**Kick-off memo: camera drone for site and survey crews**

Crews who film and inspect buildings need a camera drone that one person can carry, set down and fly at once. It is an electric multirotor with a stabilised, remotely aimed camera mount. We plan 60 a year.

**Camera.** Fixed by the customers: 84 x 68 x 64 mm, 0.42 kg, a 38 mm lens standing 18 mm proud, a 1/4-20 thread underneath, 12 V and 6 W.

**Aim.** From straight down to 25° above the horizon, and 40° to either side without turning the aircraft. The horizon stays level in a 40° bank. Slewing speed is 100°/s. The picture must show no rotor shake.

**Flight.** 22.2 V supply, to suit the crews' chargers; about 1,170 W in hover; 0.22 h (13 minutes) of hover on 80% of a charge. If one motor fails, the aircraft must still hover and land under control.

**Size and mass.** It travels ready to fly between a van's wheel arches: at most 1,350 x 1,150 mm over everything that turns. At most 9 kg with battery and camera.

**Ground.** Standing on flat ground, the camera and its mount clear it by 50 mm at every aim. A touchdown at 1 m/s must break or bend nothing.

**Handling.** The battery is changed in the field without tools. On the ground, one switch must hold every powered axis dead while people handle the aircraft. The pilot must be able to tell its left side from its right at dusk.

**Weather.** Dry, up to 40 °C.

**Making.** We have a general small-batch workshop for metal, plastics and electronics, and the usual outside suppliers for castings, mouldings, extrusions, forgings, coatings and circuit boards. We neither lay up nor cut carbon fibre; finished carbon items can be bought.

---

**How many rotors fit between the wheel arches**

I put 7.2 kg in the specification as a first estimate. Adding up the groups gives nearer 8.0 kg: arms and pods 2.95, frame and hull 1.15, battery 1.36, legs 0.55, camera mount with camera 1.99. I check everything at 8 kg, or 78.5 N.

Four large single rotors would hover most cheaply, but a dead motor takes away a whole corner. Eight 406 mm rotors in a flat ring need 1,386 mm both ways even with the blades touching, which is too much. Six fit, with 23 mm between blades. If one fails, the opposite one must be eased off, and four motors of 28 N leave 112 N.

I choose four pods, each with one rotor above and one below. Allowing 15% loss for the shared air, a pod lifts 2 x 28 x 0.85 = 48 N and all four lift 190 N, 2.4 times the weight. With one motor dead, its pod still gives 28 N against the 19.6 N it must carry. With the opposite pod matched to it, 2 x 28 + 2 x 48 = 152 N remains.

Hover power settles the propeller. At 19.6 N on a 0.129 m² disc, the ideal power is 19.6 x √(19.6 / (2 x 1.225 x 0.129)) = 154 W a pod, 617 W in all. At about 53% overall efficiency that is 1,170 W. Power goes inversely with diameter, so 305 mm propellers would need about 1,560 W. The pack is 22.2 V and 15 Ah; 80% of its 333 Wh lasts 13.7 minutes.

**Arms that must not twist in time with the rotors**

Carbon tube would be lighter, but we don't cut it, so arms and decks are 6061 aluminium. A touchdown at 1 m/s that the legs spring out over an estimated 12 mm gives v²/s = 83 m/s², about 8.5 g. An arm with its pod weighs 0.74 kg, so 62 N acts at the pod, leaving out the arm's own springing; that is more than the 48 N of thrust. Over 448 mm to the face of the outer root clamp that is 28 N m, or 60 MPa in a 22 x 1.5 mm tube.

Strength would allow a thinner wall; twist doesn't. The rotors turn at about 64 Hz in hover and 100 Hz at most. I estimate the front pods' twisting mode at 97 to 126 Hz, depending on the blades' angle. A 1 mm wall would lower that to 82 to 107 Hz. Slit clamps hold the tubes, and a spring pin at each end fixes reach and angle.

The two motors sit back to back on 2 mm plates. Each plate runs on inboard as a tongue that carries and cools its 40 A speed controller inside the arm's sleeve. Power and throttle leads run inside the arm.

**Three decks round a battery**

The battery should lie near the middle, and the front arms' roots are there too. So the front arms are clamped below the middle deck and the battery lies on top of it. The rear arms are clamped one bay higher, behind the battery. Only the middle deck joins front to rear. In a touchdown the rear pair pulls down with 123 N, at most 325 mm behind the deck's weakest section: 40 N m. Across about 46 mm of 6 mm plate that is roughly 145 MPa. At the 2 mm of the outer decks it would be nine times as much.

Decks and motor plates are laser-cut, which leaves outlines and windows free. Hull, pods and sleeves are printed in nylon and painted. At 60 sets a year I prefer that to moulds for so many large, undercut shells. The smoked panes are vacuum-formed PETG, 1 mm thick.

**Aiming the camera**

Turning the aircraft could replace a pan axis, but the brief rules that out, so there are three axes: pan, roll, then tilt. Geared servos would add backlash at the lens. I use one direct drive three times: a bought 50 mm frameless motor of 0.25 N m, 0.55 N m peak, on a hollow shaft in a 6805 and a 6801 bearing. The leads pass through the pan and roll shafts, and pins stop each axis one degree beyond its working range.

Tilt and roll are balanced by sliding the camera, its shelf and the cross rods. Within 1 mm, the 0.66 kg tilting part needs 0.0065 N m. Pan can't be trimmed: 1.54 kg hangs 10 mm behind its axis, which takes 0.15 N m at 1 g sideways. Reaching 120°/s in 0.1 s with about 0.01 kg m² takes another 0.21 N m. Together that is 0.36 N m, within the peak.

The head overhangs its two cross rods by about 95 mm and may see 14 g at touchdown. They are solid 6 mm 7075 bar, at an estimated 230 to 350 MPa against a yield of 455. The whole mount hangs on eight silicone dampers.

**Legs**

Folding legs would make room for endless pan, but 40° doesn't need it, so the legs are fixed. The roll axis stands 181 mm above ground and nothing on the head reaches more than 113 mm from it. Struts are 22 mm 6061 tube. The skids, which bend most, are 7075; I estimate that they yield at 12 g. Printed sockets and tees join them at their compound angles.

**Power, leads and stopping**

The power board feeds each speed controller through its own 30 A fuse and makes 12 V and 5 V. The flight board stands above it on damping standoffs. The compass sits in the tail's tip, far from the heavy currents. An arming switch under the chin holds the throttle lines low and puts the gimbal's drivers to sleep, which stops all eleven drives. In flight the controller bridges it. Left pods carry blue light bars, right pods green.

**Building and service**

Arms are built aside with their pods, then the decks are bolted through. Legs, boards and lower hull follow. The gimbal is wired on the bench and hung by eight screws. Propellers go on last, after the motor directions have been checked, because like plugs can be swapped among themselves. To change the battery, pull the plunger under the chin, slide the hood forward, lift it, and undo two straps, the main plug and the cell monitor's plug.

**Check against the brief**

- Footprint: met, about 1,185 x 1,015 mm over the blades, within 1,350 x 1,150 mm.
- Mass: met, 7.2 kg specified, 8.0 kg by addition, of 9 kg allowed; to be weighed.
- Camera: met; it sits on its own thread, 68 mm wide between uprights 87 mm apart, on 12 V. With the two radios it takes 10 W of that rail's 12 W.
- Hover power and time: 1,170 W and 13.7 minutes on paper; to be tested.
- One motor out: enough thrust; control to be tested.
- Aim: met for each movement by itself, 90° down, 30° up for the 25° asked, 45° each way in pan and roll for the 40° asked; not yet met for full pan in a full bank. That can need about 48° of pan and shift the tilt range by about 28°, and neither is there. Do the crews need both at once? That has to be answered before release; if so, wider stops, and legs that clear the roll drive, have to be worked out. The model doesn't have them. Slewing at 120°/s is to be tested.
- Rotor shake: to be tested. The lowest twisting estimate, 97 Hz, lies just below the rotors' top speed of 100 Hz, and the pan arm with the head has modes near 35 Hz. The highest twisting estimate, 126 Hz, nearly meets the 128 Hz at which the two-bladed rotors beat in hover. Another front tube, if need be with a lower top speed as well, so that the mode misses both, has to be worked out before release.
- Ground clearance: met, at least 181 - 113 = 68 mm for the 50 mm asked.
- Touchdown: to be tested. The nylon sockets may reach 43 MPa at the deck's edge, close to their strength, so they need a thicker section there, or aluminium. The arms are reckoned at 8.5 g only; tubes and middle deck must still be worked out with the arms' own springing. The cross rods may turn up to 1.6° in their clamp, which the tilt drive takes out. At 14 g each damper carries about 33 N, and sideways it takes about 11 N per g. The head hangs 10 mm off the centre of their ring, and those 2.1 N m add about 9 N to the worst-placed damper, 42 N in all. A 30 N grade would be overloaded by 12 N, so the dampers are rated at 60 N, which also covers 1 g sideways at the same moment: 42 + 11 = 53 N. Being stiffer, they have to pass the rotor-shake test too.
- Battery change without tools: met. Hood, straps and main plug need none. The cell monitor's lead runs to the flight board under the screwed tail cover, so it has an in-line plug beside the pack, on a ledge of the battery tray.
- Ground switch: met by the circuit; to be proved on each aircraft.
- Telling the sides at dusk: to be tested.
- Dry weather, 40 °C: to be tested. The pods are open to cooling air, so rain stays excluded.

The battery's plug is the isolator. A short ahead of the power board's fuses could start a fire, so the pack is bought with a 200 A fuse at the cells, in its plus lead. Full thrust draws 8 x 23 = 184 A, which the fuse carries. The pack is rated at 180 A, so the flight controller has to cap the total below that; the model has no such cap yet. A dead short meets an estimated 25 mΩ in cells and leads, so 22.2 / 0.025 = about 890 A flows, over four times the rating. A bolted strip fuse fits the half-cell gap at the end of the pack's middle row. That it clears a short before the leads overheat is to be tested on a pack.

design.py (build123d, millimetres) builds the pieces and their assembly, and ends with product, the parts list, where each made piece names the folder of its shop programs. Its other words: bodies: what moves as one, the first standing still; joins: how the copies of a body hold; joints: a tree, each at 0 in the pose drawn; stops: copies that meet at the end of a range; cables: drawn only; order: each copy with the way it comes from, and how far; show: about six seconds of the product at work; yearly: how many are made in a year; spec: the ratings, loads, sizes and flows of such a product; drives: what moves each axis; tools: tool points with their payload; balances: it walks, flies, swims or balances. Part 1 of 4:

FILE: design.py
import functools
import math
from bisect import bisect
from collections import defaultdict
from itertools import accumulate

from build123d import *


# ---- arms and centre frame
TUBE_D, TUBE_WALL = 22, 1
ARM_WALL = 1.5
DIHEDRAL = 3
PLATE_T, MIDDLE_T, DECK_GAP, BOTTOM_Z = 2, 6, 36, 400  # three decks; the middle one alone carries the bending between front and rear arms
MIDDLE_Z = BOTTOM_Z + PLATE_T + DECK_GAP
DECK_Z = MIDDLE_Z + MIDDLE_T
TOP_Z = DECK_Z + DECK_GAP
FRONT_ROOT, FRONT_HEADING, FRONT_REACH = (-8, 27, MIDDLE_Z - DECK_GAP / 2), 144, 467
REAR_ROOT, REAR_HEADING, REAR_REACH = (81, 27, TOP_Z - DECK_GAP / 2), 42, 410
TUBE_TAIL, TUBE_NOSE = 22, 27  # beyond the middle of the root, and of the pod
LEAD_HOLE_D, LEAD_HOLE_X = 10, -104
CLAMP_T, CLAMP_W, CLAMP_BOLT_Y, CLAMP_SLIT = 8, 37, 15, 1.5
ROOT_CLAMP_X, POD_CLAMP_X, POD_CLAMP_H = 15, 23, 13
CLAMP_RISE = ROOT_CLAMP_X * math.tan(math.radians(DIHEDRAL))
CLAMP_WALL, CLAMP_TAP, CLAMP_LEAD_IN, CLAMP_PIN_D, CLAMP_PIN_L = 3, 8, 0.5, 3, 6  # spring pins set each arm's reach and keep its pod upright
ROOT_PIN_X = -ROOT_CLAMP_X / math.cos(math.radians(DIHEDRAL))
M3_CLEAR, INSERT_D, CLINCH_D, DOWEL_D = 3.4, 4, 4.2, 4
GLUE_GAP, SEAT_GAP = 0.2, 0.4  # under a glued face; across a glued seat in a printed piece
SMALL_PILOT, SMALL_CLEAR, SMALL_HEAD = 1.75, 2.5, 4.8  # for 2.2 mm tapping screws
BOTTOM_EDGE = [(-36, 19), (-54, 32), (-30, 55.5), (3, 56), (8, 61), (32, 61), (59, 32), (37, 17)]  # half outlines
MIDDLE_EDGE = [(-128, 30), (-36, 33), (-16, 53), (5.5, 53), (7, 61), (32, 61), (37, 44), (54, 44), (78, 55), (88, 53), (128, 10)]
MIDDLE_WINDOWS = [(-94, 34, 26), (-49, 28, 42), (-21, 18, 24), (20, 30, 32), (56, 22, 40), (100, 22, 26)]  # x, length, width
TOP_EDGE = [(68, 12), (54, 21), (54, 32), (78, 55), (88, 53), (124, 29), (144, 28), (186, 18)]

# ---- hull: x, half width, keel, crown, height of the widest line
HULL = [(-191, 17, 429, 457, 437), (-172, 25, 424, 466, 438), (-160, 33, 410, 477, 438), (-146, 41, 402, 489, 439), (-115, 55, 400, 512, 442),
        (-70, 69, 397, 532, 448), (-10, 76, 397, 540, 457), (45, 73, 408, 536, 465), (100, 63, 421, 529, 474), (148, 50, 429, 523, 483),
        (170, 42, 447, 521, 487), (192, 34, 472, 519, 492), (214, 23, 487, 517, 498), (236, 15, 493, 515, 502)]
HULL_ROWS = [(x, -w, w, z0, z1, (2.1, 2.8), mid) for x, w, z0, z1, mid in HULL]
HULL_END, HULL_WALL, PANE_T, SPINE_H = 10, 2, 1, 1.5
PANE_GAP, PANE_LEDGE = 0.8, 4
SEAM_X, SEAM_GAP, PEG_Y, PEG_Z = 28, 0.6, 20, 522  # the seam runs on down both flanks
SPINE_EDGE = [(-205, 9), (-177, 12), (-135, 15), (-80, 18), (0, 22), (45, 22), (114, 16), (182, 9), (245, 7)]
HOOD_PANES = [[(-173, 0), (-172, 16), (-158, 26), (-138, 35), (-139, 0)],  # half outlines from above: points on the front, side and rear arcs
              [(-135, 0), (-134, 34.5), (-96, 47.5), (-55, 55), (-80.5, 0)],
              [(-77.5, 0), (-51, 55), (-16, 57.5), (22, 53.5), (17, 0)]]
TAIL_PANE = [(38, 25), (43, 47), (104, 37), (182, 18)]  # half outline, from above
LINE_W, LINE_DEPTH, SPINE_LINES = 1, 0.5, (-137, 18, 37, 178)  # panel lines across the spine, and from the side across the canopy's shoulder
SHOULDER_LINES = [((-105, 492), (-87, 485)), ((-53, 507), (-45, 497)), ((21, 516), (7, 506))]
CHIN_OPENING = [(-124, 444), (-122, 440), (-90, 437), (-85, 420), (-72, 409), (-56, 407), (-56, 380), (260, 380), (260, 530), (-124, 530)]
BELLY_OPENING = [(14, 480), (17, 440), (38, 428), (38, 380), (-210, 380), (-210, 480)]
BELLY_NOTCH = [(34, 61), (60, 33)]  # half outline, round the bottom plate
ARM_SLOT = ((72, 465), (124, 473), 12)
TAIL_POSTS = [(59, 55, 468), (59, -55, 468), (200, 0, 497)]  # a driver reaches their screws past the gimbal's ring
LATCH_AT, LATCH_WELL_D, LATCH_WALL = (-138, 12, 410), 24, 3  # an index plunger under the chin locks the hood
LATCH_M, LATCH_THREAD, LATCH_HEX, LATCH_PIN_D, LATCH_TRAVEL, LATCH_KNOB = 8, 15, (10, 5), 4, 4, (18, 17)
TONGUE_L, TONGUE_W, TONGUE_REACH, HOOD_SLIDE = 12, 10, 4, 5.5
CHIN_SCREWS, BELLY_SCREWS = [(-70, 17), (-70, -17), (-119, 0)], [(64, 39), (64, -39), (118, 0)]
WELL_D, WELL_BORE, WELL_FLOOR = 9.6, 6.6, 4

# ---- pod, about its middle, +x outward
POD_OUTSIDE = [(34.5, 49), (37.8, 39), (39, 22), (38.5, 0), (36.7, -24), (34, -42), (31.8, -49.5)]
POD_HALF_H, POD_MOUTH_R, POD_WALL = 51, 28.5, 1.5
COLLAR_D, COLLAR_X = 58, -46
POD_VENT = [(-1, 5), (0.6, 5), (1.4, -28), (4, -45), (-1, -45)]
POD_SCREWS = [(28.3, 27), (28.3, -27), (-28.5, 35), (-28.5, -35)]
SHELL_FLOOR = 3  # under the heads of the shells' screws
SLEEVE_D, SLEEVE_CONE_X, SLEEVE_END_X = 56, -100, -131
BAR_ANGLE, BAR_L, BAR_T, DOT_ANGLE, DOT_D, DOT_T, LIGHT_Z, LENS_R = 65, 28, 4, 110, 6, 3, 5.5, 39.2
LIGHT_BOARD_X, LIGHT_BOARD_W, LIGHT_BOARD_Y, LIGHT_SCREWS = (-16, 22), 20, 22, (-7, 7)
ESC_SIZE, ESC_X = (42, 20, 6), -65

# ---- rotor
MOTOR_Z = POD_CLAMP_H + PLATE_T
MOTOR_D, MOTOR_H, MOTOR_BELL_H, STATOR_D, STATOR_H, MOTOR_PCD, MOTOR_SHAFT = 47, 40, 32, 40, 16, 25, 4
CAP_R, CAP_HUB, CAP_SKIRT, CAP_INSIDE = 27, 6, 7, (25.6, 21)
CAP_DOME = [(11, CAP_HUB), (20, 2.7), (CAP_R, -3.4)]
CAP_SLOTS, CAP_SLOT_W, CAP_SLOT_R = 6, 8, (16.2, 20.2)
HUB_D, HUB_T, PROP_SCREW_X, PILOT_D, DISC_D, DISC_T = 22, 5, 6, 4.1, 21, 1.5
# radius, leading edge, trailing edge, thickness, blade angle (135 mm pitch)
BLADE = [(5, 9, -9, 4.2, 0), (14, 10, -10, 4.2, 2), (24, 11.5, -11.5, 4.2, 9), (36, 14, -15, 4.2, 14), (48, 16, -18.5, 4.1, 16), (62, 16.5, -20, 3.9, 15.5),
         (80, 16.5, -20, 3.6, 13.5), (102, 16, -19, 3.3, 11.5), (127, 15.5, -17.5, 3, 9.5), (152, 15, -16, 2.7, 8), (178, 14, -14.5, 2.4, 7), (203, 13, -13, 2, 6.5)]
BLADE_EDGE = 0.8

# ---- legs: about the tee, x along the skid; the fin in the strut's axes
TEE_AT, SPLAY, RAKE = (108.5, 178.5, 12), 14.5, 15
SKID_D, SKID_X = 14, (-278, 100)
SKID_CAP_D, SKID_CAP_L, SKID_CAP_END = 24, 34, 4
TEE_D, TEE_L, SOCKET_D, TEE_H = 19.5, 72, 28, 55
TEE_BEAD, TEE_BEAD_L, TEE_WEB, TEE_WEB_T = 1.5, 8, (27, 34), 10  # a bead round each mouth; a web fore and aft, by its reach and height
STRUT_S, SOCKET_S, SOCKET_TAPER = (12, 458), 383, 14
STRUT_LEAD_S, STRUT_LEAD_D, FIN_PEG_S, FIN_PEG_D = 140, 8, 100, 5
TEE_SCREW_S, SOCKET_SCREW_S, SKID_SCREW_X, LEG_SCREW_PILOT, LEG_SCREW_CLEAR = 40, 403, 23, 2.2, 3.2
LEG_BOLTS, LEG_DOWELS = [(12, 42), (26, 42), (12, 55), (26, 55)], [(19, 41), (19, 56)]
LEG_LUG = [(-12, 72), (-6, 56), (8, 37.5), (30.5, 37.5), (30.5, 59), (19, 64), (12, 72), (6, 78)]
FIN_EDGE, FIN_T, FIN_WALL, FIN_NOSE_D = [(0, 64), (92, 87), (92, 151), (0, 166)], 18, 1.5, 25.4
FIN_SCREWS = [(18, 79), (18, 155), (82, 142)]
FIN_LAMPS = [(60, 87), (68, 89), (76, 91)]
RADIO_SIZE, RADIO_X, ANTENNA_S, ANTENNA_X, ANTENNA_L = (57, 12, 23), 59, 107, 30, 195
RADIO_PLAY, RADIO_RIB, RADIO_CORNER = 0.1, 2, 7  # ribs round the radio's four corners

# ---- battery and electronics
BATTERY_SIZE, BATTERY_X, CELL_R, TRAY_T, PAD_T = (140, 74, 60), -25, 10.5, 4, 1.5  # eighteen 21700 cells lie across, in three nested rows
BATTERY_PLAY, TRAY_RIM, TRAY_RIM_H, TRAY_FLOOR = 2, 1.3, 5, 2
TRAY_WELL_D = 7.5  # room for the heads of the frame's bolts
TRAY_SCREWS = [(x, y) for x in (-88, 38) for y in (-24, 24)]
STRAP_X, STRAP_W, STRAP_T = (-70, -16.5), 14, 1
PLUG_SIZE, PLUG_AT = (27, 13.5, 26.5), (-41, 53)
MONITOR_PLUG_SIZE, MONITOR_PLUG_AT = (14, 10, 8), (-41, -51)  # in the cell monitor's lead
ROTOR_PLUG_SIZE, ROTOR_SOCKET_H, ROTOR_POLES = (10.2, 5.2, 10), 7, 5  # XT30
BOARD_T, THIN_BOARD_T, STACK_X, STACK_PITCH = 1.6, 1, 115, 45
POWER_BOARD, POWER_BOARD_X, FLIGHT_BOARD, STACK_LOW, STACK_HIGH = (82, 80), -9, (54, 54), 10, 10
GPS_SIZE, GPS_X = (35, 35, 12), 168
COMPASS_SIZE, COMPASS_AT = (18, 18, 5), (217, 0, 497)  # in the tip of the tail, far from the heavy currents
RECEIVER_SIZE, RECEIVER_X = (33, 40, 15), -93
SWITCH_AT, SWITCH_WELL = (-72, 0, 407), 8.6  # the button ends 4 mm inside the keel

# ---- gimbal drive, from its mounting face; the shaft points to +z
DRUM_D, DRUM_L, DRUM_WALL, DRUM_VENT_D, DRUM_VENT_PCD = 68, 40, 1.3, 3.5, 48
FLANGE_D, FLANGE_T, LID_T, DRIVE_PCD = 65, 5, 2.5, 59
HOUSING_D, STATOR_SEAT_D, WINDING_ROOM_D, FLOOR_Z, FLOOR_T, BOSS_D, BOSS_Z = 54, 50.05, 48.5, -26, 2, 25, -32
TORQUE_D, TORQUE_GAP_D, TORQUE_BORE, TORQUE_STACK, TORQUE_Z = 50, 35, 26, 8, -21
BIG_BEARING, SMALL_BEARING = (25, 28.8, 37, 7), (12, 14.9, 21, 5)  # bore, inner ring, outside, width
BIG_BEARING_Z, SHAFT_COLLAR_D, SHAFT_END = -8, 28, -35
MAGNET_D, MAGNET_BORE, MAGNET_T = 25, 11, 2.5  # on the shaft's tail, outside the housing
SHAFT_OUT, SHAFT_BORE, SHAFT_PCD, SHAFT_TAP, SHAFT_PASS_D = 7, 9, 17, 8, 28
ENCODER_D, ENCODER_BORE, ENCODER_SCREW_Y, ENCODER_CHIP_R, SPACER_H = 46, BOSS_D + 0.1, 19, 15.9, 3
MOTOR_LEAD_R, DRIVE_LEAD_Z = 19.5, -33
COVER_SCREW_ANGLES = (90, 270)
STOP_D, STOP_L, STOP_WALL, STOP_R, STOP_Z = 3, 12, 0.6, 19, 2  # a spring pin stands out of the shaft
SEAT_GRIP, JOURNAL_GRIP = 0.016, 0.008  # N7 and k5
SMALL_BEARING_Z, LIP_Z = FLOOR_Z - SMALL_BEARING[3], BIG_BEARING_Z + BIG_BEARING[3]
COLLAR_Z, MAGNET_Z, BACK_Z = TORQUE_Z + TORQUE_STACK + 1, SHAFT_END + MAGNET_T, FLOOR_Z - FLOOR_T
BIG_SEAT, SMALL_SEAT = (size[2] - SEAT_GRIP for size in (BIG_BEARING, SMALL_BEARING))
BIG_JOURNAL, IDLER_JOURNAL = (size[0] + JOURNAL_GRIP for size in (BIG_BEARING, SMALL_BEARING))
SMALL_JOURNAL, SHOULDER_Z = SMALL_BEARING[0] - 0.02, FLOOR_Z + 0.1  # slides into its bearing and is bonded where it settles, so that no press load passes the balls
# turned outlines: diameter, z
HOUSING_OUTSIDE = [(BOSS_D - 0.6, BOSS_Z), (BOSS_D, BOSS_Z + 0.3), (BOSS_D, BACK_Z), (HOUSING_D, BACK_Z), (HOUSING_D, -LID_T - FLANGE_T), (FLANGE_D, -LID_T - FLANGE_T), (FLANGE_D, -LID_T)]
HOUSING_INSIDE = [(STATOR_SEAT_D + 0.8, -LID_T), (STATOR_SEAT_D, -LID_T - 0.4), (STATOR_SEAT_D, TORQUE_Z), (WINDING_ROOM_D, TORQUE_Z), (WINDING_ROOM_D, FLOOR_Z),
                  (SMALL_BEARING[2] + 0.8, FLOOR_Z), (SMALL_SEAT, FLOOR_Z - 0.4), (SMALL_SEAT, SMALL_BEARING_Z), (18, SMALL_BEARING_Z), (18, BOSS_Z)]
LID_OUTSIDE = [(41, BIG_BEARING_Z), (41, -LID_T - 2), (TORQUE_D - 0.8, -LID_T - 2), (TORQUE_D, -LID_T - 1.6), (TORQUE_D, -LID_T), (FLANGE_D, -LID_T), (FLANGE_D, 0)]
LID_INSIDE = [(BIG_BEARING[2] + 0.8, BIG_BEARING_Z), (BIG_SEAT, BIG_BEARING_Z + 0.4), (BIG_SEAT, LIP_Z), (33, LIP_Z), (33, 0)]
SHAFT_FRONT = [(BIG_BEARING[0] - 1, SHAFT_OUT), (BIG_JOURNAL, SHAFT_OUT - 0.5), (BIG_JOURNAL, BIG_BEARING_Z), (SHAFT_COLLAR_D, BIG_BEARING_Z)]
SHAFT_REAR = [(MAGNET_BORE - 0.6, SHAFT_END), (MAGNET_BORE - 0.04, SHAFT_END + 0.3), (MAGNET_BORE - 0.04, MAGNET_Z), (SMALL_JOURNAL - 0.2, MAGNET_Z), (SMALL_JOURNAL, MAGNET_Z + 0.4),
              (SMALL_JOURNAL, SHOULDER_Z), (14.4, SHOULDER_Z), (14.4, TORQUE_Z - 1), (TORQUE_BORE - 1, TORQUE_Z - 1), (TORQUE_BORE - 0.04, TORQUE_Z - 0.5), (TORQUE_BORE - 0.04, COLLAR_Z),
              (SHAFT_COLLAR_D, COLLAR_Z)]

# ---- gimbal
PAN_X, TILT_X, GIMBAL_Z = 3, -41, 181
HEAD_Y = 19  # the cross rods are slid this far through the roll hub, so that the camera balances the tilt drive
RANGES = {"pan": (-46, 46), "roll": (-46, 46), "tilt": (-91, 31)}  # from stop to stop; pan stops before the roll drive meets the fixed legs
DAMPER_R, DAMPER_ANGLES, DAMPER_H, DAMPER_THREAD = 57, [corner + a for corner in range(45, 360, 90) for a in (-10, 10)], 23, 5  # four pairs
DAMPER_PLATE_D, DAMPER_PLATE_BORE, DAMPER_EAR, FLOOR_PLATE_D, FLOOR_PLATE_T, RING_D, RING_WALL = 106, 68, 5, 106, 3, 143, 1.4
PILLAR_R, PILLAR_HIGH, PILLAR_LOW, GIMBAL_BOARD = 41, 25, STACK_LOW, (98, 56)
DAMPER_PLATE_Z = BOTTOM_Z - DAMPER_H - PLATE_T
RING_H = PILLAR_HIGH + BOARD_T + PILLAR_LOW
PAN_FACE_Z = DAMPER_PLATE_Z - RING_H
ROLL_FACE_X, BRACKET_T, HANGER_T = 110, 4, 5
PAN_ARM_W, PAN_ARM_H, PAN_ARM_WALL, PAN_ARM_R, PAN_ARM_NOSE = 25, 15, 2, 40, 14  # a box tube with one bend
PAN_ARM_TOP, PAN_ARM_FOOT, PAN_ARM_BACK = PAN_FACE_Z - SHAFT_OUT, GIMBAL_Z + 19, ROLL_FACE_X - HANGER_T
KNOB_Z, KNOB_M, KNOB_L, KNOB_CLEAR, HANGER_TOP = 278, 4, 16, 4.5, 288
RIVET_NUT_D, RIVET_NUT_SINK, HANGER_SCREW_Y, HANGER_SCREW_Z, HANGER_LEAD_Z = 6, 11.2, 7, GIMBAL_Z + 26, GIMBAL_Z + 48
ROD_D, ROD_Z, CROSS_X, SIDE_Y, ROD_SEAT_D = 6, 7, 63, 76, 6.1
ROLL_HUB_D, ROLL_HUB_BORE, ROLL_HUB_FLOOR, ROLL_HUB_L = 28, 24, 6, ROLL_FACE_X - SHAFT_OUT - CROSS_X
ROD_CAP_T, ROD_CAP_GAP, ROD_CAP_BOLTS, HUB_LEAD = 5, 0.5, [(0, -9), (0, 9)], 8
LEAD_WAY_D, LEAD_Y, BUSH_D, TIE_Y = 8.5, 65, 8, 54  # every way passes a six-way JST SH plug
CORNER_X, CORNER_W, CORNER_H, CORNER_R = (-16, 6), 14, 25, 2
SIDE_ROD_X = (TILT_X + 39, CROSS_X - ROD_D / 2)
CROSS_ROD_L = 2 * SIDE_Y + CORNER_W
CRADLE_Y, CRADLE_T, CRADLE_R, CRADLE_W, CRADLE_X, CRADLE_TOP, CRADLE_DROP = 46, 2.5, 3, 28, 12, 76, 81
CRADLE_FOOT_Y, BASE_L, BASE_Z = 24, 76, 2 * CRADLE_T - CRADLE_DROP
FOOT_SCREWS, FOOT_KNOBS = ([(CRADLE_X + x, y) for y in (-31, 31)] for x in (-9, 9))
BASE_SCREWS = FOOT_SCREWS + FOOT_KNOBS
SHELF_X, SHELF_TOP, SHELF_FLANGE, SHELF_SLOT = (-20, 28), -22.5, 28, (20, 6.6)
SHELF_SCREWS, SHELF_TRAVEL = [(CRADLE_X + x, SHELF_TOP - 21.5) for x in (-8, 8)], 10  # the shelf slides up and down the uprights to balance the camera
IMU_BOARD, IMU_SCREW_Y = (26, 38), 15.5
PIVOT_D, PIVOT_T, PIVOT_BORE, PIVOT_SHOULDER_D = 24, 4, BUSH_D, 13.9
PIVOT_END, IDLER_SEAT = PIVOT_T + SMALL_BEARING[3] + 2, SMALL_BEARING[2] + 0.06
PIVOT_OUTSIDE = [(SMALL_BEARING[0] - 0.8, PIVOT_END), (IDLER_JOURNAL, PIVOT_END - 0.4), (IDLER_JOURNAL, PIVOT_T + 1), (PIVOT_SHOULDER_D, PIVOT_T + 1), (PIVOT_SHOULDER_D, PIVOT_T),
                 (PIVOT_D, PIVOT_T), (PIVOT_D, 0)]
CAMERA_X, CAMERA_W, CAMERA_H, LENS_D, LENS_L, LENS_Z = (-37, 47), 68, 64, 38, 18, 27
CAMERA_SHIFT, CAMERA_PORT, CAMERA_PLUG_D, CAMERA_PLUG_L = -6.5, (16, 24), 11, 18  # its place in the shelf's slot; the socket in its back

# ---- where the leads meet the boards, about the middle of each board's screws
SOCKET_H, ROTOR_PORT_X, ROTOR_PORT_PITCH, ROTOR_PAD_D, BATTERY_PAD_D = 4.3, -42, 9.4, 1.8, 4.8
ROTOR_PORTS = {rotor: (k + 0.5) * ROTOR_PORT_PITCH for k, rotor in enumerate((("front", "upper"), ("front", "lower"), ("rear", "lower"), ("rear", "upper")))}
POWER_PORTS = {"plus": (-14, 33), "minus": (-2, 34.5), "stack": (11, -34), "gimbal": (-8, -35)}
FLIGHT_PORTS = {"front left": (-23.5, -4.5), "front right": (-23.5, 4.5), "rear left": (-23.5, -13.5), "rear right": (-23.5, 13.5), "video": (-12, -23.5), "gimbal": (-1, -23.5),
                "stack": (11, -23.5), "telemetry": (-12, 23), "receiver": (-2, 23.5), "switch": (8, 23.5), "satellite": (23.5, 0), "compass": (23.5, 9), "battery": (23, -9)}
# the quarter of the ring in degrees, then outward and across
GIMBAL_PORTS = {**{f"{axis} {lead}": (quarter, 36, across) for axis, quarter in (("pan", 0), ("roll", 90), ("tilt", 270)) for lead, across in (("motor", -13), ("encoder", 13))},
                "power": (0, 34, -20.5), "command": (0, 34.5, 20), "camera": (90, 34.5, -20), "inertial": (90, 34.5, 20)}
LIGHT_PORT, ENCODER_PORT, INERTIAL_PORT = (0, 6), (18, 0), (0, 9)

LOW = (Align.CENTER, Align.CENTER, Align.MIN)
CUT = Mode.SUBTRACT
FLIP = Rot(180, 0, 0)
WORLD = Location()


# ---- frames
def root_frame(root, heading, side):
    return Pos(root[0], side * root[1], root[2]) * Rot(0, 0, side * heading)


def leg_frame(side):
    return Pos(TEE_AT[0], side * TEE_AT[1], TEE_AT[2]) * Rot(side * SPLAY, 0, 0)


def spot(frame, *point):
    return [round(v, 3) for v in (frame * Pos(*point)).position]


def way(frame, *vector):
    return [round(v, 6) for v in (frame * Pos(*vector)).position - frame.position]


def circle_of(diameter, angles=(45, 135, 225, 315)):
    return [(diameter / 2 * math.cos(math.radians(a)), diameter / 2 * math.sin(math.radians(a))) for a in angles]


def both_sides(half):
    return [(x, -y) for x, y in half] + half[::-1]


def clamp_holes(root, heading, across):
    """Where a bolt crosses each root clamp's slit (1), or screws go into its solid side (-1)."""
    return [tuple(spot(root_frame(root, heading, side), i * ROOT_CLAMP_X, across * CLAMP_BOLT_Y, 0)[:2]) for side in (-1, 1) for i in (-1, 1)]


FRONT_BOLTS, REAR_BOLTS = clamp_holes(FRONT_ROOT, FRONT_HEADING, 1) + both_sides(LEG_BOLTS), clamp_holes(REAR_ROOT, REAR_HEADING, 1)
FRONT_SCREWS, REAR_SCREWS = clamp_holes(FRONT_ROOT, FRONT_HEADING, -1), clamp_holes(REAR_ROOT, REAR_HEADING, -1)
DAMPER_RING, RING_DOWEL = circle_of(2 * DAMPER_R, DAMPER_ANGLES), circle_of(DAMPER_PLATE_D, [45])
DAMPERS = [(PAN_X + x, y) for x, y in DAMPER_RING]
ROTOR_SOCKETS = [(ROTOR_PORT_X, side * y) for y in ROTOR_PORTS.values() for side in (-1, 1)]
MIDDLE_THREADS = CHIN_SCREWS + BELLY_SCREWS + TRAY_SCREWS
POD_BOLTS = [(i * POD_CLAMP_X, j * CLAMP_BOLT_Y) for i in (-1, 1) for j in (-1, 1)]
STACK_HOLES = [(i * STACK_PITCH / 2, j * STACK_PITCH / 2) for i in (-1, 1) for j in (-1, 1)]
PROP_SCREWS = [(-PROP_SCREW_X, 0), (PROP_SCREW_X, 0)]
ENCODER_SCREWS = [(0, -ENCODER_SCREW_Y), (0, ENCODER_SCREW_Y)]
IMU_SCREWS = [(CRADLE_X, -IMU_SCREW_Y), (CRADLE_X, IMU_SCREW_Y)]
PILLARS = circle_of(2 * PILLAR_R)
HANGER_THREADS = [(HANGER_SCREW_Z - GIMBAL_Z, y) for y in (-HANGER_SCREW_Y, HANGER_SCREW_Y)]
RAKED = Rot(0, -RAKE, 0)


# ---- features that many pieces share
def rod(d, a, b, mode=Mode.ADD):
    """A round boss, or with CUT a hole, from a to b."""
    run = Vector(b) - Vector(a)
    add(Solid.make_cylinder(d / 2, run.length, Plane(a, z_dir=run)), mode=mode)


def block(x0, x1, y0, y1, z0, z1, mode=Mode.ADD):
    add(Solid.make_box(abs(x1 - x0), abs(y1 - y0), abs(z1 - z0), Plane((min(x0, x1), min(y0, y1), min(z0, z1)))), mode=mode)


def holes(d, places, z0, z1):
    add([Solid.make_cylinder(d / 2, z1 - z0, Plane((x, y, z0))) for x, y in places], mode=CUT)


def outline(points, plane=Plane.XY, radius=0):
    """A closed sketch through the points, its corners rounded."""
    turn = sum(a[0] * b[1] - a[1] * b[0] for a, b in zip(points, [*points[1:], points[0]]))
    with BuildSketch(plane) as sketch:
        Polygon(*(points if turn > 0 else points[::-1]), align=None)
        if radius:
            fillet(sketch.vertices(), radius)
    return sketch.sketch


def turned(points, mode=Mode.ADD):
    """Revolves (radius, z) points about z."""
    revolve(outline(points, Plane.XZ), Axis.Z, mode=mode)


def profiled(points):
    """Revolves (diameter, z) points about z."""
    turned([(d / 2, z) for d, z in points])


def ring(outside, bore, z0, z1):
    with BuildPart() as part:
        rod(outside, (0, 0, z0), (0, 0, z1))
        holes(bore, [(0, 0)], z0, z1)
    return part.part


# ---- the hull's loft
def section(x, y0, y1, z0, z1, n, mid, side):
    """The outline across x above (side 1) or below (-1) the widest line."""
    half, high, power = (y1 - y0) / 2, (z1 if side > 0 else z0) - mid, n[side < 0]
    turns = [k * math.pi / 400 for k in range(401)]
    rise = [abs(math.sin(t)) ** (2 / power) if 0 < k < 400 else 0 for k, t in enumerate(turns)]
    fine = [Vector(x, half * math.copysign(abs(math.cos(t)) ** (2 / power), math.cos(t)), mid + high * r) for t, r in zip(turns, rise)]
    run = [0, *accumulate((b - a).length for a, b in zip(fine, fine[1:]))]
    spots = [(bisect(run, s := run[-1] * k / 12) - 1, s) for k in range(1, 12)]
    points = [fine[0], *(fine[i] + (fine[i + 1] - fine[i]) * ((s - run[i]) / (run[i + 1] - run[i])) for i, s in spots), fine[-1]]
    ways = [Vector(0, 0, sense * side * run[-1] / 12) for sense in (1, -1)]
    return Wire([Edge.make_spline(points, ways, parameters=list(range(13)), scale=False), Edge.make_line((x, y0, mid), (x, y1, mid))])


def dome(row, depth):
    """Rows that close an end over depth."""
    x, y0, y1, z0, z1, n, mid = row
    return [(x + depth * f * f, y0 * f, y1 * f, mid + (z0 - mid) * f, mid + (z1 - mid) * f, n, mid) for f in (0.25, 0.4, 0.55, 0.7, 0.85, 1)]


def faired(rows, count=48):
    """Many rows, closer at the ends, on curves that pass through the given ones and never overshoot them."""
    flat = [(*r[:5], *r[5], r[6]) for r in rows]
    steps = [math.hypot(b[0] - a[0], max(abs(v - u) for u, v in zip(a[1:5], b[1:5]))) for a, b in zip(flat, flat[1:])]
    rates = [[(v - u) / h for u, v in zip(a, b)] for a, b, h in zip(flat, flat[1:], steps)]
    slopes = [rates[0], *([2 * p * q / (p + q) if p * q > 0 else 0 for p, q in zip(a, b)] for a, b in zip(rates, rates[1:])), rates[-1]]
    out = []
    for i in range(count):
        share = i / (count - 1)
        s, k = sum(steps) * (share - 0.12 * math.sin(2 * math.pi * share)), 0
        while k < len(steps) - 1 and s > steps[k]:
            s, k = s - steps[k], k + 1
        t, h = s / steps[k], steps[k]
        r = [(1 + 2 * t) * (1 - t) ** 2 * a + t * (1 - t) ** 2 * h * p + t * t * (3 - 2 * t) * b + t * t * (t - 1) * h * q for a, b, p, q in zip(flat[k], flat[k + 1], slopes[k], slopes[k + 1])]
        out.append((*r[:5], (r[5], r[6]), r[7]))
    return out


@functools.cache
def hull(side, wall=0.0):
    """The hull above or below its widest line. With a wall: the room inside, which reaches past that line."""
    rows, last = HULL_ROWS, len(HULL_ROWS) - 1
    slope = lambda k, i: (rows[min(k + 1, last)][i] - rows[max(k - 1, 0)][i]) / (rows[min(k + 1, last)][0] - rows[max(k - 1, 0)][0])
    inner = [(r[0], *(r[i] + wall * math.hypot(1, slope(k, i)) * (1 if i % 2 else -1) for i in range(1, 5)), *r[5:]) for k, r in enumerate(rows)]
    nose = dome((inner[0][0] + wall, *inner[0][1:]), HULL_END - wall)
    tail = dome((inner[-1][0] - wall, *inner[-1][1:]), wall - HULL_END)[::-1]
    return Solid.make_loft([section(*r[:6], r[6] + side * (SEAM_GAP / 4 - wall / 2), side) for r in faired(nose + inner[1:-1] + tail)])


def rear_arm_ways(sense):
    """The slots of the rear arms, open toward the other shell."""
    (x0, z0), (x1, z1), width = ARM_SLOT
    with BuildPart() as ways:
        for side in (-1, 1):
            with BuildSketch(Plane(root_frame(REAR_ROOT, REAR_HEADING, side) * Rot(0, 90 - DIHEDRAL, 0))):
                with Locations((-sense * 10, 0)):
                    SlotCenterToCenter(20, TUBE_D + 3)
            extrude(amount=100)
        with BuildSketch(Plane.XZ):
            SlotCenterPoint(((x0 + x1) / 2, (z0 + z1) / 2), (x1, z1), width)
        extrude(amount=90, both=True)
    return ways.part


def pane_outline(number, inset=0):
    with BuildSketch() as edge:
        if number < len(HOOD_PANES):
            half = HOOD_PANES[number]
            points = half[1:-1] + [(x, -y) for x, y in half[::-1]] + half[1:2]
            with BuildLine():
                for k in range(0, 8, 2):
                    ThreePointArc(*points[k:k + 3])
            make_face()
        else:
            add(outline(both_sides(TAIL_PANE)))
        if inset:
            offset(amount=-inset, kind=Kind.INTERSECTION)
    return edge.sketch


def pane_rooms(inset=0):
    """The outlines of the four panes, carried up through the canopy."""
    return [Solid.extrude(Pos(0, 0, DECK_Z) * pane_outline(number, inset).face(), (0, 0, 120)) for number in range(4)]


def bevelled_room(number, inset=0, depth=0.0):
    """A pane's room, from its outline so deep under the skin. Its wall leans half way toward the skin's normal, which leaves a blunt rim on the hood's steep flanks."""
    skin, up, sides = hull(1, depth).faces().sort_by(SortBy.AREA)[-1], Vector(0, 0, 1), []
    for edge in pane_outline(number, inset).edges():
        rim = [skin.find_intersection_points(Axis(edge @ (k / 12), up))[0] for k in range(13)]
        under, over = ([point + (normal + up).normalized() * reach for point, normal in rim] for reach in (-HULL_WALL, PANE_T))
        sides.append([[(p.X, p.Y, DECK_Z) for p in under], under, over, [(p.X, p.Y, DECK_Z + 120) for p in over]])
    return Solid.make_loft([Wire([Edge.make_spline(points, parameters=list(range(13))) for points in level]) for level in zip(*sides)], ruled=True)


def pane(number):
    with BuildPart() as glass:
        add(pane_rooms(PANE_GAP)[number])
        add(hull(1), mode=Mode.INTERSECT)
        add(hull(1, PANE_T), mode=CUT)
    return glass.part


def make_nose_pane():
    return pane(0)


def make_front_pane():
    return pane(1)


def make_middle_pane():
    return pane(2)


def make_rear_pane():
    return pane(3)


def panel_lines(lines, floor):
    """Grooves, drawn from the side, whose floor lies so far under the hull's skin."""
    with BuildPart() as grooves:
        with BuildSketch(Plane.XZ):
            for (x0, z0), (x1, z1) in lines:
                with Locations(((x0 + x1) / 2, (z0 + z1) / 2)):
                    Rectangle(math.hypot(x1 - x0, z1 - z0), LINE_W, rotation=math.degrees(math.atan2(z1 - z0, x1 - x0)))
        extrude(amount=90, both=True)
        add(hull(1, floor), mode=CUT)
    return grooves.part


def spine(end):
    """The raised strip that runs over the panes, from the seam to the nose (-1) or the tail (1)."""
    with BuildPart() as strip:
        extrude(outline(both_sides(SPINE_EDGE), Plane.XY.offset(HULL[0 if end < 0 else -1][4] + 2)), 120)
        split(bisect_by=Plane.YZ.offset(SEAM_X + end * SEAM_GAP / 2), keep=Keep.BOTTOM if end < 0 else Keep.TOP)
        add(hull(1, -SPINE_H), mode=Mode.INTERSECT)
        add(hull(1), mode=CUT)
        add(panel_lines([((x, 470), (x, 560)) for x in SPINE_LINES if (x - SEAM_X) * end > 0], LINE_DEPTH - SPINE_H), mode=CUT)
    return strip.part


def make_front_spine():
    return spine(-1)


def make_rear_spine():
    return spine(1)


@functools.cache
def canopy():
    """Hood and tail cover in one: a recess for each pane, a window under all but the nose pane, posts, the hood's tongue, and a rib at the seam."""
    with BuildPart() as ledges:
        add([bevelled_room(number) for number in range(len(HOOD_PANES))] + pane_rooms()[-1:])
        add(hull(1, PANE_T), mode=CUT)
    with BuildPart() as windows:
        add([bevelled_room(number, PANE_LEDGE, PANE_T) for number in range(1, len(HOOD_PANES))] + pane_rooms(PANE_LEDGE)[-1:])
        extrude(outline(both_sides(SPINE_EDGE), Plane.XY.offset(DECK_Z)), 120, mode=CUT)
    with BuildPart() as room:
        add(hull(1, HULL_WALL))
        block(SEAM_X - 3, SEAM_X + 3, -80, 80, PEG_Z - 6, 560, CUT)
        with Locations(LATCH_AT):
            Box(TONGUE_L, TONGUE_W, 150, align=LOW, mode=CUT)
        for x, y, z in TAIL_POSTS:
            holes(2 * INSERT_D, [(x, y)], z - 10, 560)
    with BuildPart() as shell:
        add(hull(1))
        add(ledges.part, mode=CUT)
        add(room.part, mode=CUT)
        add(windows.part, mode=CUT)
        add(panel_lines(SHOULDER_LINES, LINE_DEPTH), mode=CUT)
        for x, y, z in TAIL_POSTS:
            holes(WELL_D + 1, [(x, y)], z - 10, z)
            holes(INSERT_D, [(x, y)], z, z + 6)
        add(rear_arm_ways(-1), mode=CUT)
    return shell.part


def make_hood():
    """Slides aft onto the middle plate and into the tail cover, until the latch springs into its tongue."""
    x, y, z = LATCH_AT
    foot, edge, low, high = z + LATCH_THREAD + 0.5, MIDDLE_EDGE[0][0], MIDDLE_Z - SEAT_GAP / 2, DECK_Z
    tip, throat = edge + TONGUE_REACH, edge - SEAT_GAP
    fork = [(x - TONGUE_L / 2, foot), (tip, foot), (tip, low - 1), (tip - 1.5, low), (throat, low), (throat, high), (tip - 1.5, high), (tip, high + 1), (tip, high + 4), (x - TONGUE_L / 2, high + 8)]
    with BuildPart() as hood:
        add(canopy())
        split(bisect_by=Plane.YZ.offset(SEAM_X - SEAM_GAP / 2), keep=Keep.BOTTOM)
        for side in (-1, 1):  # tapered pegs hook the hood into the tail cover
            with Locations(Plane.YZ.offset(SEAM_X - 1) * Pos(side * PEG_Y, PEG_Z)):
                Cone(2.2, 1.6, 6, align=LOW)
        extrude(outline(fork, Plane.XZ.offset(-y)), TONGUE_W / 2, both=True)
        holes(LATCH_PIN_D + SEAT_GAP, [(x, y)], foot, foot + LATCH_TRAVEL + 1)
    return hood.part


def make_tail_cover():
    with BuildPart() as cover:
        add(canopy())
        split(bisect_by=Plane.YZ.offset(SEAM_X + SEAM_GAP / 2), keep=Keep.TOP)
        for y in (-PEG_Y, PEG_Y):
            rod(4.6, (SEAM_X, y, PEG_Z), (SEAM_X + 4, y, PEG_Z), CUT)
    return cover.part


def lower_shell(opening, wells, boss_d, boss):
    """A part of the lower hull, with a well for each screw that goes in from below, and a boss that rises from its skin."""
    with BuildPart() as feet:
        rod(boss_d, (*boss[:2], 380), boss)
        for x, y, z in wells:
            rod(WELL_D, (x, y, 380), (x, y, z))
        add(hull(-1, HULL_WALL / 2), mode=Mode.INTERSECT)
        for x, y, z in wells:
            rod(WELL_D, (x, y, z - 7), (x, y, z))
    with BuildPart() as shell:
        add(hull(-1))
        add(hull(-1, HULL_WALL), mode=CUT)
        extrude(outline(opening, Plane.XZ), 90, both=True, mode=CUT)
        add(feet.part)
        for x, y, z in wells:
            holes(WELL_BORE, [(x, y)], 380, z - WELL_FLOOR)
            holes(M3_CLEAR, [(x, y)], z - WELL_FLOOR, z)
    return shell.part


def make_chin():
    with BuildPart() as chin:
        x, y, z = LATCH_AT
        add(lower_shell(CHIN_OPENING, [(*p, MIDDLE_Z) for p in CHIN_SCREWS], LATCH_WELL_D + 2 * HULL_WALL, (x, y, z + LATCH_WALL)))
        holes(LATCH_WELL_D, [(x, y)], 380, z)
        holes(LATCH_M + SEAT_GAP, [(x, y)], z, z + LATCH_WALL)
        x, y, z = SWITCH_AT
        rod(21, (x, y, z - SWITCH_WELL), (x, y, z + 2))  # guards the arming switch
        holes(18, [(x, y)], 380, z)
        holes(7.2, [(x, y)], z, z + 2)
    return chin.part


def make_belly():
    with BuildPart() as belly:
        add(lower_shell(BELLY_OPENING, TAIL_POSTS + [(*p, MIDDLE_Z) for p in BELLY_SCREWS], COMPASS_SIZE[0] - 2, COMPASS_AT))
        extrude(outline(both_sides(BELLY_NOTCH), Plane.XY.offset(BOTTOM_Z)), DECK_GAP, mode=CUT)
        add(rear_arm_ways(1), mode=CUT)
    return belly.part


# ---- centre frame
def make_bottom_plate():
    with BuildPart() as plate:
        extrude(outline(both_sides(BOTTOM_EDGE), radius=4), PLATE_T)
        holes(M3_CLEAR, FRONT_BOLTS + FRONT_SCREWS, 0, PLATE_T)
        holes(DOWEL_D, both_sides(LEG_DOWELS), 0, PLATE_T)
        holes(CLINCH_D, DAMPERS, 0, PLATE_T)
        with BuildSketch():
            with Locations((21, 0)):
                RectangleRounded(20, 40, 6)  # way of the gimbal's leads
            with Locations((-22, 0)):
                Circle(9)
        extrude(amount=PLATE_T, mode=CUT)
    return plate.part


def make_middle_plate():
    with BuildPart() as plate:
        extrude(outline(both_sides(MIDDLE_EDGE), radius=3), MIDDLE_T)
        holes(M3_CLEAR, FRONT_BOLTS + FRONT_SCREWS + REAR_BOLTS + REAR_SCREWS, 0, MIDDLE_T)
        holes(3, MIDDLE_THREADS, 0, MIDDLE_T)
        with BuildSketch():
            for x, length, width in MIDDLE_WINDOWS:
                with Locations((x, 0)):
                    RectangleRounded(length, width, 5)
        extrude(amount=MIDDLE_T, mode=CUT)
    return plate.part


def make_top_plate():
    with BuildPart() as plate:
        extrude(outline(both_sides(TOP_EDGE), radius=4), PLATE_T)
        holes(M3_CLEAR, REAR_BOLTS + REAR_SCREWS + [(STACK_X + x, y) for x, y in STACK_HOLES], 0, PLATE_T)
        with BuildSketch():
            with Locations((STACK_X, 0), (GPS_X - 8, 0)):
                RectangleRounded(38, 24, 5)
        extrude(amount=PLATE_T, mode=CUT)
    return plate.part


def clamp_outline(height, rise=0):
    """A slit tube clamp without its bore, which lies by rise above the middle."""
    waist = height - TUBE_D - 2 * CLAMP_WALL
    with BuildSketch() as sketch:
        with Locations((0, -rise)):
            RectangleRounded(CLAMP_W, height, 1)
        if waist > 0:
            with Locations((0, height / 2), (0, -height / 2)):
                RectangleRounded(TUBE_D - 1, waist, 3, mode=CUT)
    return sketch.sketch


def clamp(height, rise=0, lean=0):
    """With a lead-in at both mouths, the hole of the bolt across its slit, and that of the pin."""
    r, mouth = TUBE_D / 2, CLAMP_T / 2 - CLAMP_LEAD_IN
    with BuildPart() as bore:
        turned([(0, -mouth - 2), (r + 2, -mouth - 2), (r, -mouth), (r, mouth), (r + 2, mouth + 2), (0, mouth + 2)])
        rod(CLAMP_PIN_D, (0, 0, 0), (height, 0, 0))
    with BuildPart() as collar:
        extrude(Plane.YZ * clamp_outline(height, rise), CLAMP_T / 2, both=True)
        add(Rot(0, 90 - lean, 0) * bore.part, mode=CUT)
        block(-CLAMP_T, CLAMP_T, 0, CLAMP_W, -CLAMP_SLIT / 2, CLAMP_SLIT / 2, CUT)
        holes(M3_CLEAR, [(0, CLAMP_BOLT_Y)], -height, height)
    return collar.part


def make_root_clamp():
    with BuildPart() as collar:
        add(clamp(DECK_GAP, CLAMP_RISE, DIHEDRAL))
        for end in (-1, 1):  # M3 from both decks
            face = end * DECK_GAP / 2 - CLAMP_RISE
            for d, depth in ((3, CLAMP_TAP), (2.5, CLAMP_TAP + 1.5)):
                rod(d, (0, -CLAMP_BOLT_Y, face), (0, -CLAMP_BOLT_Y, face - end * depth), CUT)
    return collar.part


def make_pod_clamp():
    with BuildPart() as collar:
        add(clamp(2 * POD_CLAMP_H))
        holes(M3_CLEAR, [(0, -CLAMP_BOLT_Y)], -POD_CLAMP_H, POD_CLAMP_H)
    return collar.part


def make_battery_tray():
    length, width, _ = BATTERY_SIZE
    with BuildPart() as tray:
        with BuildSketch():
            with Locations((BATTERY_X, 0)):
                RectangleRounded(length + BATTERY_PLAY + 2 * TRAY_RIM, width + BATTERY_PLAY + 2 * TRAY_RIM, TRAY_RIM)
        extrude(amount=TRAY_T + TRAY_RIM_H)
        with Locations((BATTERY_X, 0, TRAY_T)):
            Box(length + BATTERY_PLAY, width + BATTERY_PLAY, TRAY_RIM_H, align=LOW, mode=CUT)
        block(PLUG_AT[0] - 13, PLUG_AT[0] + 11, width / 2 + 1, PLUG_AT[1] + 7, 0, TRAY_T)  # ledge of the battery socket
        block(MONITOR_PLUG_AT[0] - 6, MONITOR_PLUG_AT[0] + 6, -width / 2 - 1, MONITOR_PLUG_AT[1] - 5, 0, TRAY_T)  # ledge of the monitor socket
        with BuildSketch():
            for x, long, wide in ((-47, 26, 56), (13, 36, 40)):
                with Locations((x, 0)):
                    RectangleRounded(long, wide, 4)
        extrude(amount=TRAY_T, mode=CUT)
        for x in STRAP_X:
            block(x - STRAP_W / 2 - 0.5, x + STRAP_W / 2 + 0.5, -width, width, 0, STRAP_T + 0.5, CUT)
            for side in (-1, 1):
                block(x - STRAP_W / 2 - 0.5, x + STRAP_W / 2 + 0.5, side * width / 2, side * width, 0, 10, CUT)
        holes(TRAY_WELL_D, FRONT_BOLTS + FRONT_SCREWS, 0, 10)
        x, y = min(FRONT_SCREWS, key=lambda p: abs(p[1]))
        for side in (-1, 1):  # the rim is open beside the legs' bolts, and the two inner wells open into the rear strap's channel
            block(min(LEG_BOLTS)[0] - TRAY_WELL_D / 2, max(LEG_BOLTS)[0] + TRAY_WELL_D / 2, side * width / 2, side * width, TRAY_T, 10, CUT)
            block(STRAP_X[1], x, side * y - TRAY_WELL_D / 2, side * y + TRAY_WELL_D / 2, 0, STRAP_T + 0.5, CUT)
        holes(M3_CLEAR, TRAY_SCREWS, 0, TRAY_FLOOR)
        holes(WELL_BORE, TRAY_SCREWS, TRAY_FLOOR, TRAY_T)
    return tray.part


def make_battery_pad():
    with BuildPart() as pad:
        with BuildSketch():
            RectangleRounded(*BATTERY_SIZE[:2], 4)
        extrude(amount=PAD_T)
        holes(WELL_BORE, [(x - BATTERY_X, y) for x, y in TRAY_SCREWS + FRONT_BOLTS + FRONT_SCREWS], 0, PAD_T)
    return pad.part


# ---- arm and pod
def arm_tube(reach):
    with BuildPart() as tube:
        with BuildSketch(Plane.YZ.offset(-reach - TUBE_TAIL)):
            Circle(TUBE_D / 2)
            Circle(TUBE_D / 2 - ARM_WALL, mode=CUT)
        extrude(amount=reach + TUBE_TAIL + TUBE_NOSE)
        holes(LEAD_HOLE_D, [(LEAD_HOLE_X, 0)], -TUBE_D, TUBE_D)
        holes(CLAMP_PIN_D, [(ROOT_PIN_X - reach, 0)], 0, TUBE_D)  # none at the outer root clamp, where the tube is bent most
        holes(CLAMP_PIN_D, [(-POD_CLAMP_X, 0)], -TUBE_D, 0)
    return tube.part


def make_front_arm():
    return arm_tube(FRONT_REACH)


def make_rear_arm():
    return arm_tube(REAR_REACH)


def make_motor_plate():  # its tongue carries and cools the speed controller
    x, y = POD_CLAMP_X + CLAMP_T / 2, CLAMP_BOLT_Y + 4.5
    with BuildPart() as plate:
        extrude(outline(both_sides([(ESC_X - ESC_SIZE[0] / 2, 9), (-x - 8, 9), (-x - 1, y), (x + 0.5, y)]), radius=3), PLATE_T)
        holes(M3_CLEAR, POD_BOLTS + circle_of(MOTOR_PCD), 0, PLATE_T)
        holes(15, [(0, 0)], 0, PLATE_T)
    return plate.part


def pod_body(wall):
    """The pod with its collar; with a wall, the room in it."""
    side = [(r - wall, z - math.copysign(wall / 2, z) * (abs(z) > 45)) for r, z in POD_OUTSIDE]
    high = POD_HALF_H - wall
    with BuildPart() as body:
        with BuildSketch(Plane.XZ):
            with BuildLine():
                Spline(*side)
                Polyline(side[-1], (side[-1][0] - 1.3, -high), (0, -high), (0, high), (side[0][0] - 2.5, high), side[0])
            make_face()
        revolve(axis=Axis.Z)
        rod(COLLAR_D - 2 * wall, (COLLAR_X + wall, 0, 0), (0, 0, 0))
    return body.part


@functools.cache
def pod_half():
    """The half on +y, without the holes of the screws that close the pod."""
    grip_x = POD_CLAMP_X + CLAMP_T / 2 + 0.2
    with BuildPart() as room:
        add(pod_body(POD_WALL))
        for x, z in POD_SCREWS:
            rod(7.4, (x, -1, z), (x, 40, z), CUT)
        for x in LIGHT_SCREWS:
            rod(5.4, (x, LIGHT_BOARD_Y + THIN_BOARD_T, 0), (x, 40, 0), CUT)
        block(-grip_x - 3, -grip_x, -1, 40, 0.2 - POD_CLAMP_H, POD_CLAMP_H - 0.2, CUT)  # grips the tube between the motor plates
        block(grip_x, 40, -1, 3, 7, POD_CLAMP_H - 0.2, CUT)
    with BuildPart() as half:
        add(pod_body(0))
        add(room.part, mode=CUT)
        split(bisect_by=Plane.XZ, keep=Keep.BOTTOM)
        for sense in (-1, 1):
            rod(2 * POD_MOUTH_R, (0, 0, sense * (POD_HALF_H - 3)), (0, 0, sense * POD_HALF_H), CUT)
            with Locations(Rot(0, 0, BAR_ANGLE) * Pos(LENS_R - 2, 0, sense * LIGHT_Z)):
                Box(10, BAR_L + SEAT_GAP, BAR_T + SEAT_GAP, mode=CUT)
            with Locations(Rot(0, 0, DOT_ANGLE) * Pos(LENS_R - 2, 0, sense * LIGHT_Z) * Rot(0, 90, 0)):
                Cylinder((DOT_D + SEAT_GAP) / 2, 6, mode=CUT)
        extrude(outline(POD_VENT, Plane.YZ.offset(POD_MOUTH_R + 2.5)), 10, mode=CUT)
        rod(SLEEVE_D - 4.6, (COLLAR_X, 0, 0), (COLLAR_X + 3, 0, 0), CUT)
        rod(TUBE_D, (COLLAR_X, 0, 0), (0, 0, 0), CUT)
        for x in LIGHT_SCREWS:
            rod(SMALL_PILOT, (x, LIGHT_BOARD_Y, 0), (x, LIGHT_BOARD_Y + 8, 0), CUT)
    return half.part


def make_pod_shell():
    with BuildPart() as shell:
        add(pod_half())
        for x, z in POD_SCREWS:
            rod(SMALL_PILOT, (x, 0, z), (x, 8, z), CUT)
    return shell.part


def make_pod_lid():
    with BuildPart() as lid:
        add(pod_half().mirror(Plane.XZ))
        for x, z in POD_SCREWS:
            rod(SMALL_CLEAR, (x, 0, z), (x, -SHELL_FLOOR, z), CUT)
            rod(SMALL_HEAD, (x, -SHELL_FLOOR, z), (x, -40, z), CUT)
    return lid.part

def make_sleeve():
    r, bore, x = SLEEVE_D / 2, (TUBE_D + 0.4) / 2, COLLAR_X
    with BuildPart() as sleeve:
        with BuildSketch() as wall:
            Polygon((SLEEVE_END_X, bore), (SLEEVE_END_X + 2, bore), (SLEEVE_CONE_X + 0.4, r - 1.4), (x - 3, r - 1.4), (x - 1.5, r - 3.9), (x + 3.5, r - 3.9), (x + 3.5, r - 0.9),
                    (x + POD_WALL + 0.2, r - 0.9), (x + POD_WALL + 0.2, r - 2.5), (x - 0.2, r - 2.5), (x - 0.2, r), (SLEEVE_CONE_X, r), (SLEEVE_END_X, bore + 1), align=None)
            fillet(wall.vertices().filter_by_position(Axis.X, SLEEVE_CONE_X - 1, SLEEVE_CONE_X + 1), 8)
        revolve(axis=Axis.X)
    return sleeve.part


def make_light_bar():
    with BuildPart() as bar:
        with BuildSketch():
            Circle(LENS_R)
            Circle(LENS_R - 4, mode=CUT)
            with Locations((LENS_R, 0)):
                Rectangle(20, BAR_L, mode=Mode.INTERSECT)
        extrude(amount=BAR_T)
    return bar.part


def make_light_dot():
    with BuildPart() as dot:
        Cylinder(DOT_D / 2, DOT_T, align=LOW)
    return dot.part


# ---- rotor
def make_rotor_cap():
    with BuildPart() as cap:
        with BuildSketch(Plane.XZ):
            with BuildLine():
                ThreePointArc(*CAP_DOME)
                Polyline(CAP_DOME[-1], (CAP_R, -CAP_SKIRT), (CAP_INSIDE[0], -CAP_SKIRT), (CAP_INSIDE[1], 0), (PILOT_D / 2, 0), (PILOT_D / 2, CAP_HUB), CAP_DOME[0])
            make_face()
        revolve(axis=Axis.Z)
        with BuildSketch():
            with PolarLocations(sum(CAP_SLOT_R) / 2, CAP_SLOTS):
                SlotCenterToCenter(CAP_SLOT_R[1] - CAP_SLOT_R[0], CAP_SLOT_W)
        extrude(amount=CAP_HUB + 1, both=True, mode=CUT)
        holes(M3_CLEAR, PROP_SCREWS, 0, CAP_HUB)
    return cap.part


def aerofoil(r, lead, trail, thick, angle):
    """Points on the back, the camber line and the face of a blade's section, from the leading edge."""
    camber, lines = min(r / 60, 1) * 0.03 * (lead - trail), ([], [], [])
    for share, full in ((0, 0), (0.08, 0.62), (0.3, 1), (0.55, 0.85), (0.8, 0.43), (1, 0)):
        y = lead + share * (trail - lead)
        z = y * math.tan(math.radians(angle)) + camber * (4 * share * (1 - share) - 1)
        for line, sense in zip(lines, (1, 0, -1)):
            line.append(Vector(r, y, z + sense * (BLADE_EDGE + full * (thick - BLADE_EDGE)) / 2))
    return lines


def curve(points):
    return Edge.make_spline(points, parameters=[0, 0.12, 0.33, 0.57, 0.81, 1])


@functools.cache
def make_propeller_ccw():  # bought in balanced pairs
    sections = [aerofoil(*row) for row in BLADE]
    blade = Solid.make_loft([Wire([curve(back), Edge.make_line(back[-1], face[-1]), curve(face), Edge.make_line(face[0], back[0])]) for back, _, face in sections])
    with BuildPart() as propeller:
        Cylinder(HUB_D / 2, HUB_T, rotation=(0, 0, 90))
        with PolarLocations(0, 2):
            add(blade)
        holes(MOTOR_SHAFT + 0.02, [(0, 0)], -HUB_T, HUB_T)
        holes(M3_CLEAR, PROP_SCREWS, -HUB_T, HUB_T)
    return propeller.part


def make_propeller_cw():
    with BuildPart() as propeller:
        add(make_propeller_ccw().mirror(Plane.XZ))
    return propeller.part


def make_cover_disc():
    with BuildPart() as disc:
        Cylinder(DISC_D / 2, DISC_T, align=LOW)
        holes(M3_CLEAR, PROP_SCREWS, 0, DISC_T)
    return disc.part


# ---- legs
def leg_socket(side):
    strut = leg_frame(side) * RAKED
    with BuildPart() as sleeve:
        profiled([(0, SOCKET_S), (TUBE_D + 3, SOCKET_S), (SOCKET_D, SOCKET_S + SOCKET_TAPER), (SOCKET_D, 490), (0, 490)])
    with BuildPart() as seat:  # with the way of the radio's lead
        bore = TUBE_D + SEAT_GAP
        profiled([(0, SOCKET_S), (bore + 1, SOCKET_S), (bore, SOCKET_S + 1), (bore, STRUT_S[1]), (9, STRUT_S[1]), (9, 490), (0, 490)])
    with BuildPart() as socket:
        add(strut * sleeve.part)
        block(-40, 20, 0, side * 53.5, BOTTOM_Z, 480, CUT)
        block(-40, 20, 0, side * 90, 452, 480, CUT)
        extrude(outline([(x, side * y) for x, y in LEG_LUG], Plane.XY.offset(BOTTOM_Z + PLATE_T), 3), DECK_GAP)
        add(strut * seat.part, mode=CUT)
        rod(LEG_SCREW_CLEAR, spot(strut, 0, 0, SOCKET_SCREW_S), spot(strut, 0, SOCKET_D, SOCKET_SCREW_S), CUT)
        holes(M3_CLEAR, [(x, side * y) for x, y in LEG_BOLTS], BOTTOM_Z, MIDDLE_Z)
        for x, y in LEG_DOWELS:
            with Locations((x, side * y, BOTTOM_Z + 0.2)):
                Cone(DOWEL_D / 2 - 0.4, DOWEL_D / 2 - 0.1, PLATE_T - 0.2, align=LOW)
    return socket.part


def make_leg_socket_left():
    return leg_socket(-1)


def make_leg_socket_right():
    return leg_socket(1)


def make_strut():
    with BuildPart() as strut:
        add(ring(TUBE_D, TUBE_D - 2 * TUBE_WALL, *STRUT_S))
        rod(STRUT_LEAD_D, (0, 0, STRUT_LEAD_S), (TUBE_D, 0, STRUT_LEAD_S), CUT)
        rod(FIN_PEG_D, (0, 0, FIN_PEG_S), (0, -TUBE_D, FIN_PEG_S), CUT)
        for s in (TEE_SCREW_S, SOCKET_SCREW_S):
            rod(LEG_SCREW_PILOT, (0, 0, s), (0, TUBE_D, s), CUT)
    return strut.part


def make_skid():
    with BuildPart() as skid:
        rod(SKID_D, (SKID_X[0], 0, 0), (SKID_X[1], 0, 0))
        rod(SKID_D - 2 * TUBE_WALL, (SKID_X[0], 0, 0), (SKID_X[1], 0, 0), CUT)
        rod(LEG_SCREW_PILOT, (SKID_SCREW_X, 0, 0), (SKID_SCREW_X, SKID_D, 0), CUT)
    return skid.part


def make_tee():
    r, seat, bead = SOCKET_D / 2, (TUBE_D + SEAT_GAP) / 2, TEE_H - TEE_BEAD_L
    (reach, high), bore, end = TEE_WEB, (SKID_D + SEAT_GAP) / 2, TEE_L / 2
    with BuildPart() as neck:
        turned([(0, 0), (TEE_D / 2 - 1, 0), (r, 9), (r, bead - TEE_BEAD), (r + TEE_BEAD, bead), (r + TEE_BEAD, TEE_H - 0.7), (r + TEE_BEAD - 0.7, TEE_H), (0, TEE_H)])
    with BuildPart() as strut_seat:
        turned([(0, STRUT_S[0]), (seat, STRUT_S[0]), (seat, TEE_H - 0.7), (seat + 0.7, TEE_H), (0, TEE_H)])
    with BuildPart() as skid_seat:
        turned([(0, -end), (bore + 0.7, -end), (bore, 0.7 - end), (bore, end - 0.7), (bore + 0.7, end), (0, end)])
    with BuildPart() as web:
        extrude(outline([(-reach, 7), (reach, 7), *[tuple(spot(RAKED, side * (r - 2), 0, high)[::2]) for side in (1, -1)]], Plane.XZ), TEE_WEB_T / 2, both=True)
    with BuildPart() as tee:
        rod(TEE_D, (-end, 0, 0), (end, 0, 0))
        for side in (-1, 1):  # these beads lie high, so that only the rubber caps meet the ground
            rod(TEE_D + 2 * TEE_BEAD, (side * end, 0, TEE_BEAD - 0.2), (side * (end - TEE_BEAD_L), 0, TEE_BEAD - 0.2))
        add(RAKED * neck.part)
        add(web.part)
        add(Rot(0, 90, 0) * skid_seat.part, mode=CUT)
        add(RAKED * strut_seat.part, mode=CUT)
        rod(LEG_SCREW_CLEAR, spot(RAKED, 0, 0, TEE_SCREW_S), spot(RAKED, 0, SOCKET_D, TEE_SCREW_S), CUT)
        rod(LEG_SCREW_CLEAR, (SKID_SCREW_X, 0, 0), (SKID_SCREW_X, TEE_D, 0), CUT)
    return tee.part


def make_skid_cap():
    with BuildPart() as cap:
        rod(SKID_CAP_D, (0, 0, -SKID_CAP_END), (0, 0, SKID_CAP_L - SKID_CAP_END))
        fillet(cap.edges().sort_by(Axis.Z)[0], 2.5)
        holes(SKID_D - 0.6, [(0, 0)], 0, SKID_CAP_L)  # stretched over the skid
        chamfer(cap.edges().group_by(Axis.Z)[-1].sort_by(SortBy.RADIUS)[0], 0.8)
    return cap.part


def fin_body(wall):
    with BuildPart() as body:
        with BuildSketch(Plane.XZ) as side:
            Polygon(*FIN_EDGE, align=None)
            fillet(side.vertices().group_by(Axis.X)[-1], 9)
            if wall:
                offset(amount=-wall)
        extrude(amount=FIN_T / 2 - wall, both=True)
        fillet([e for e in body.edges() if abs(e.center().Y) > 1 and e.center().X > 5], 4 - wall)
    return body.part
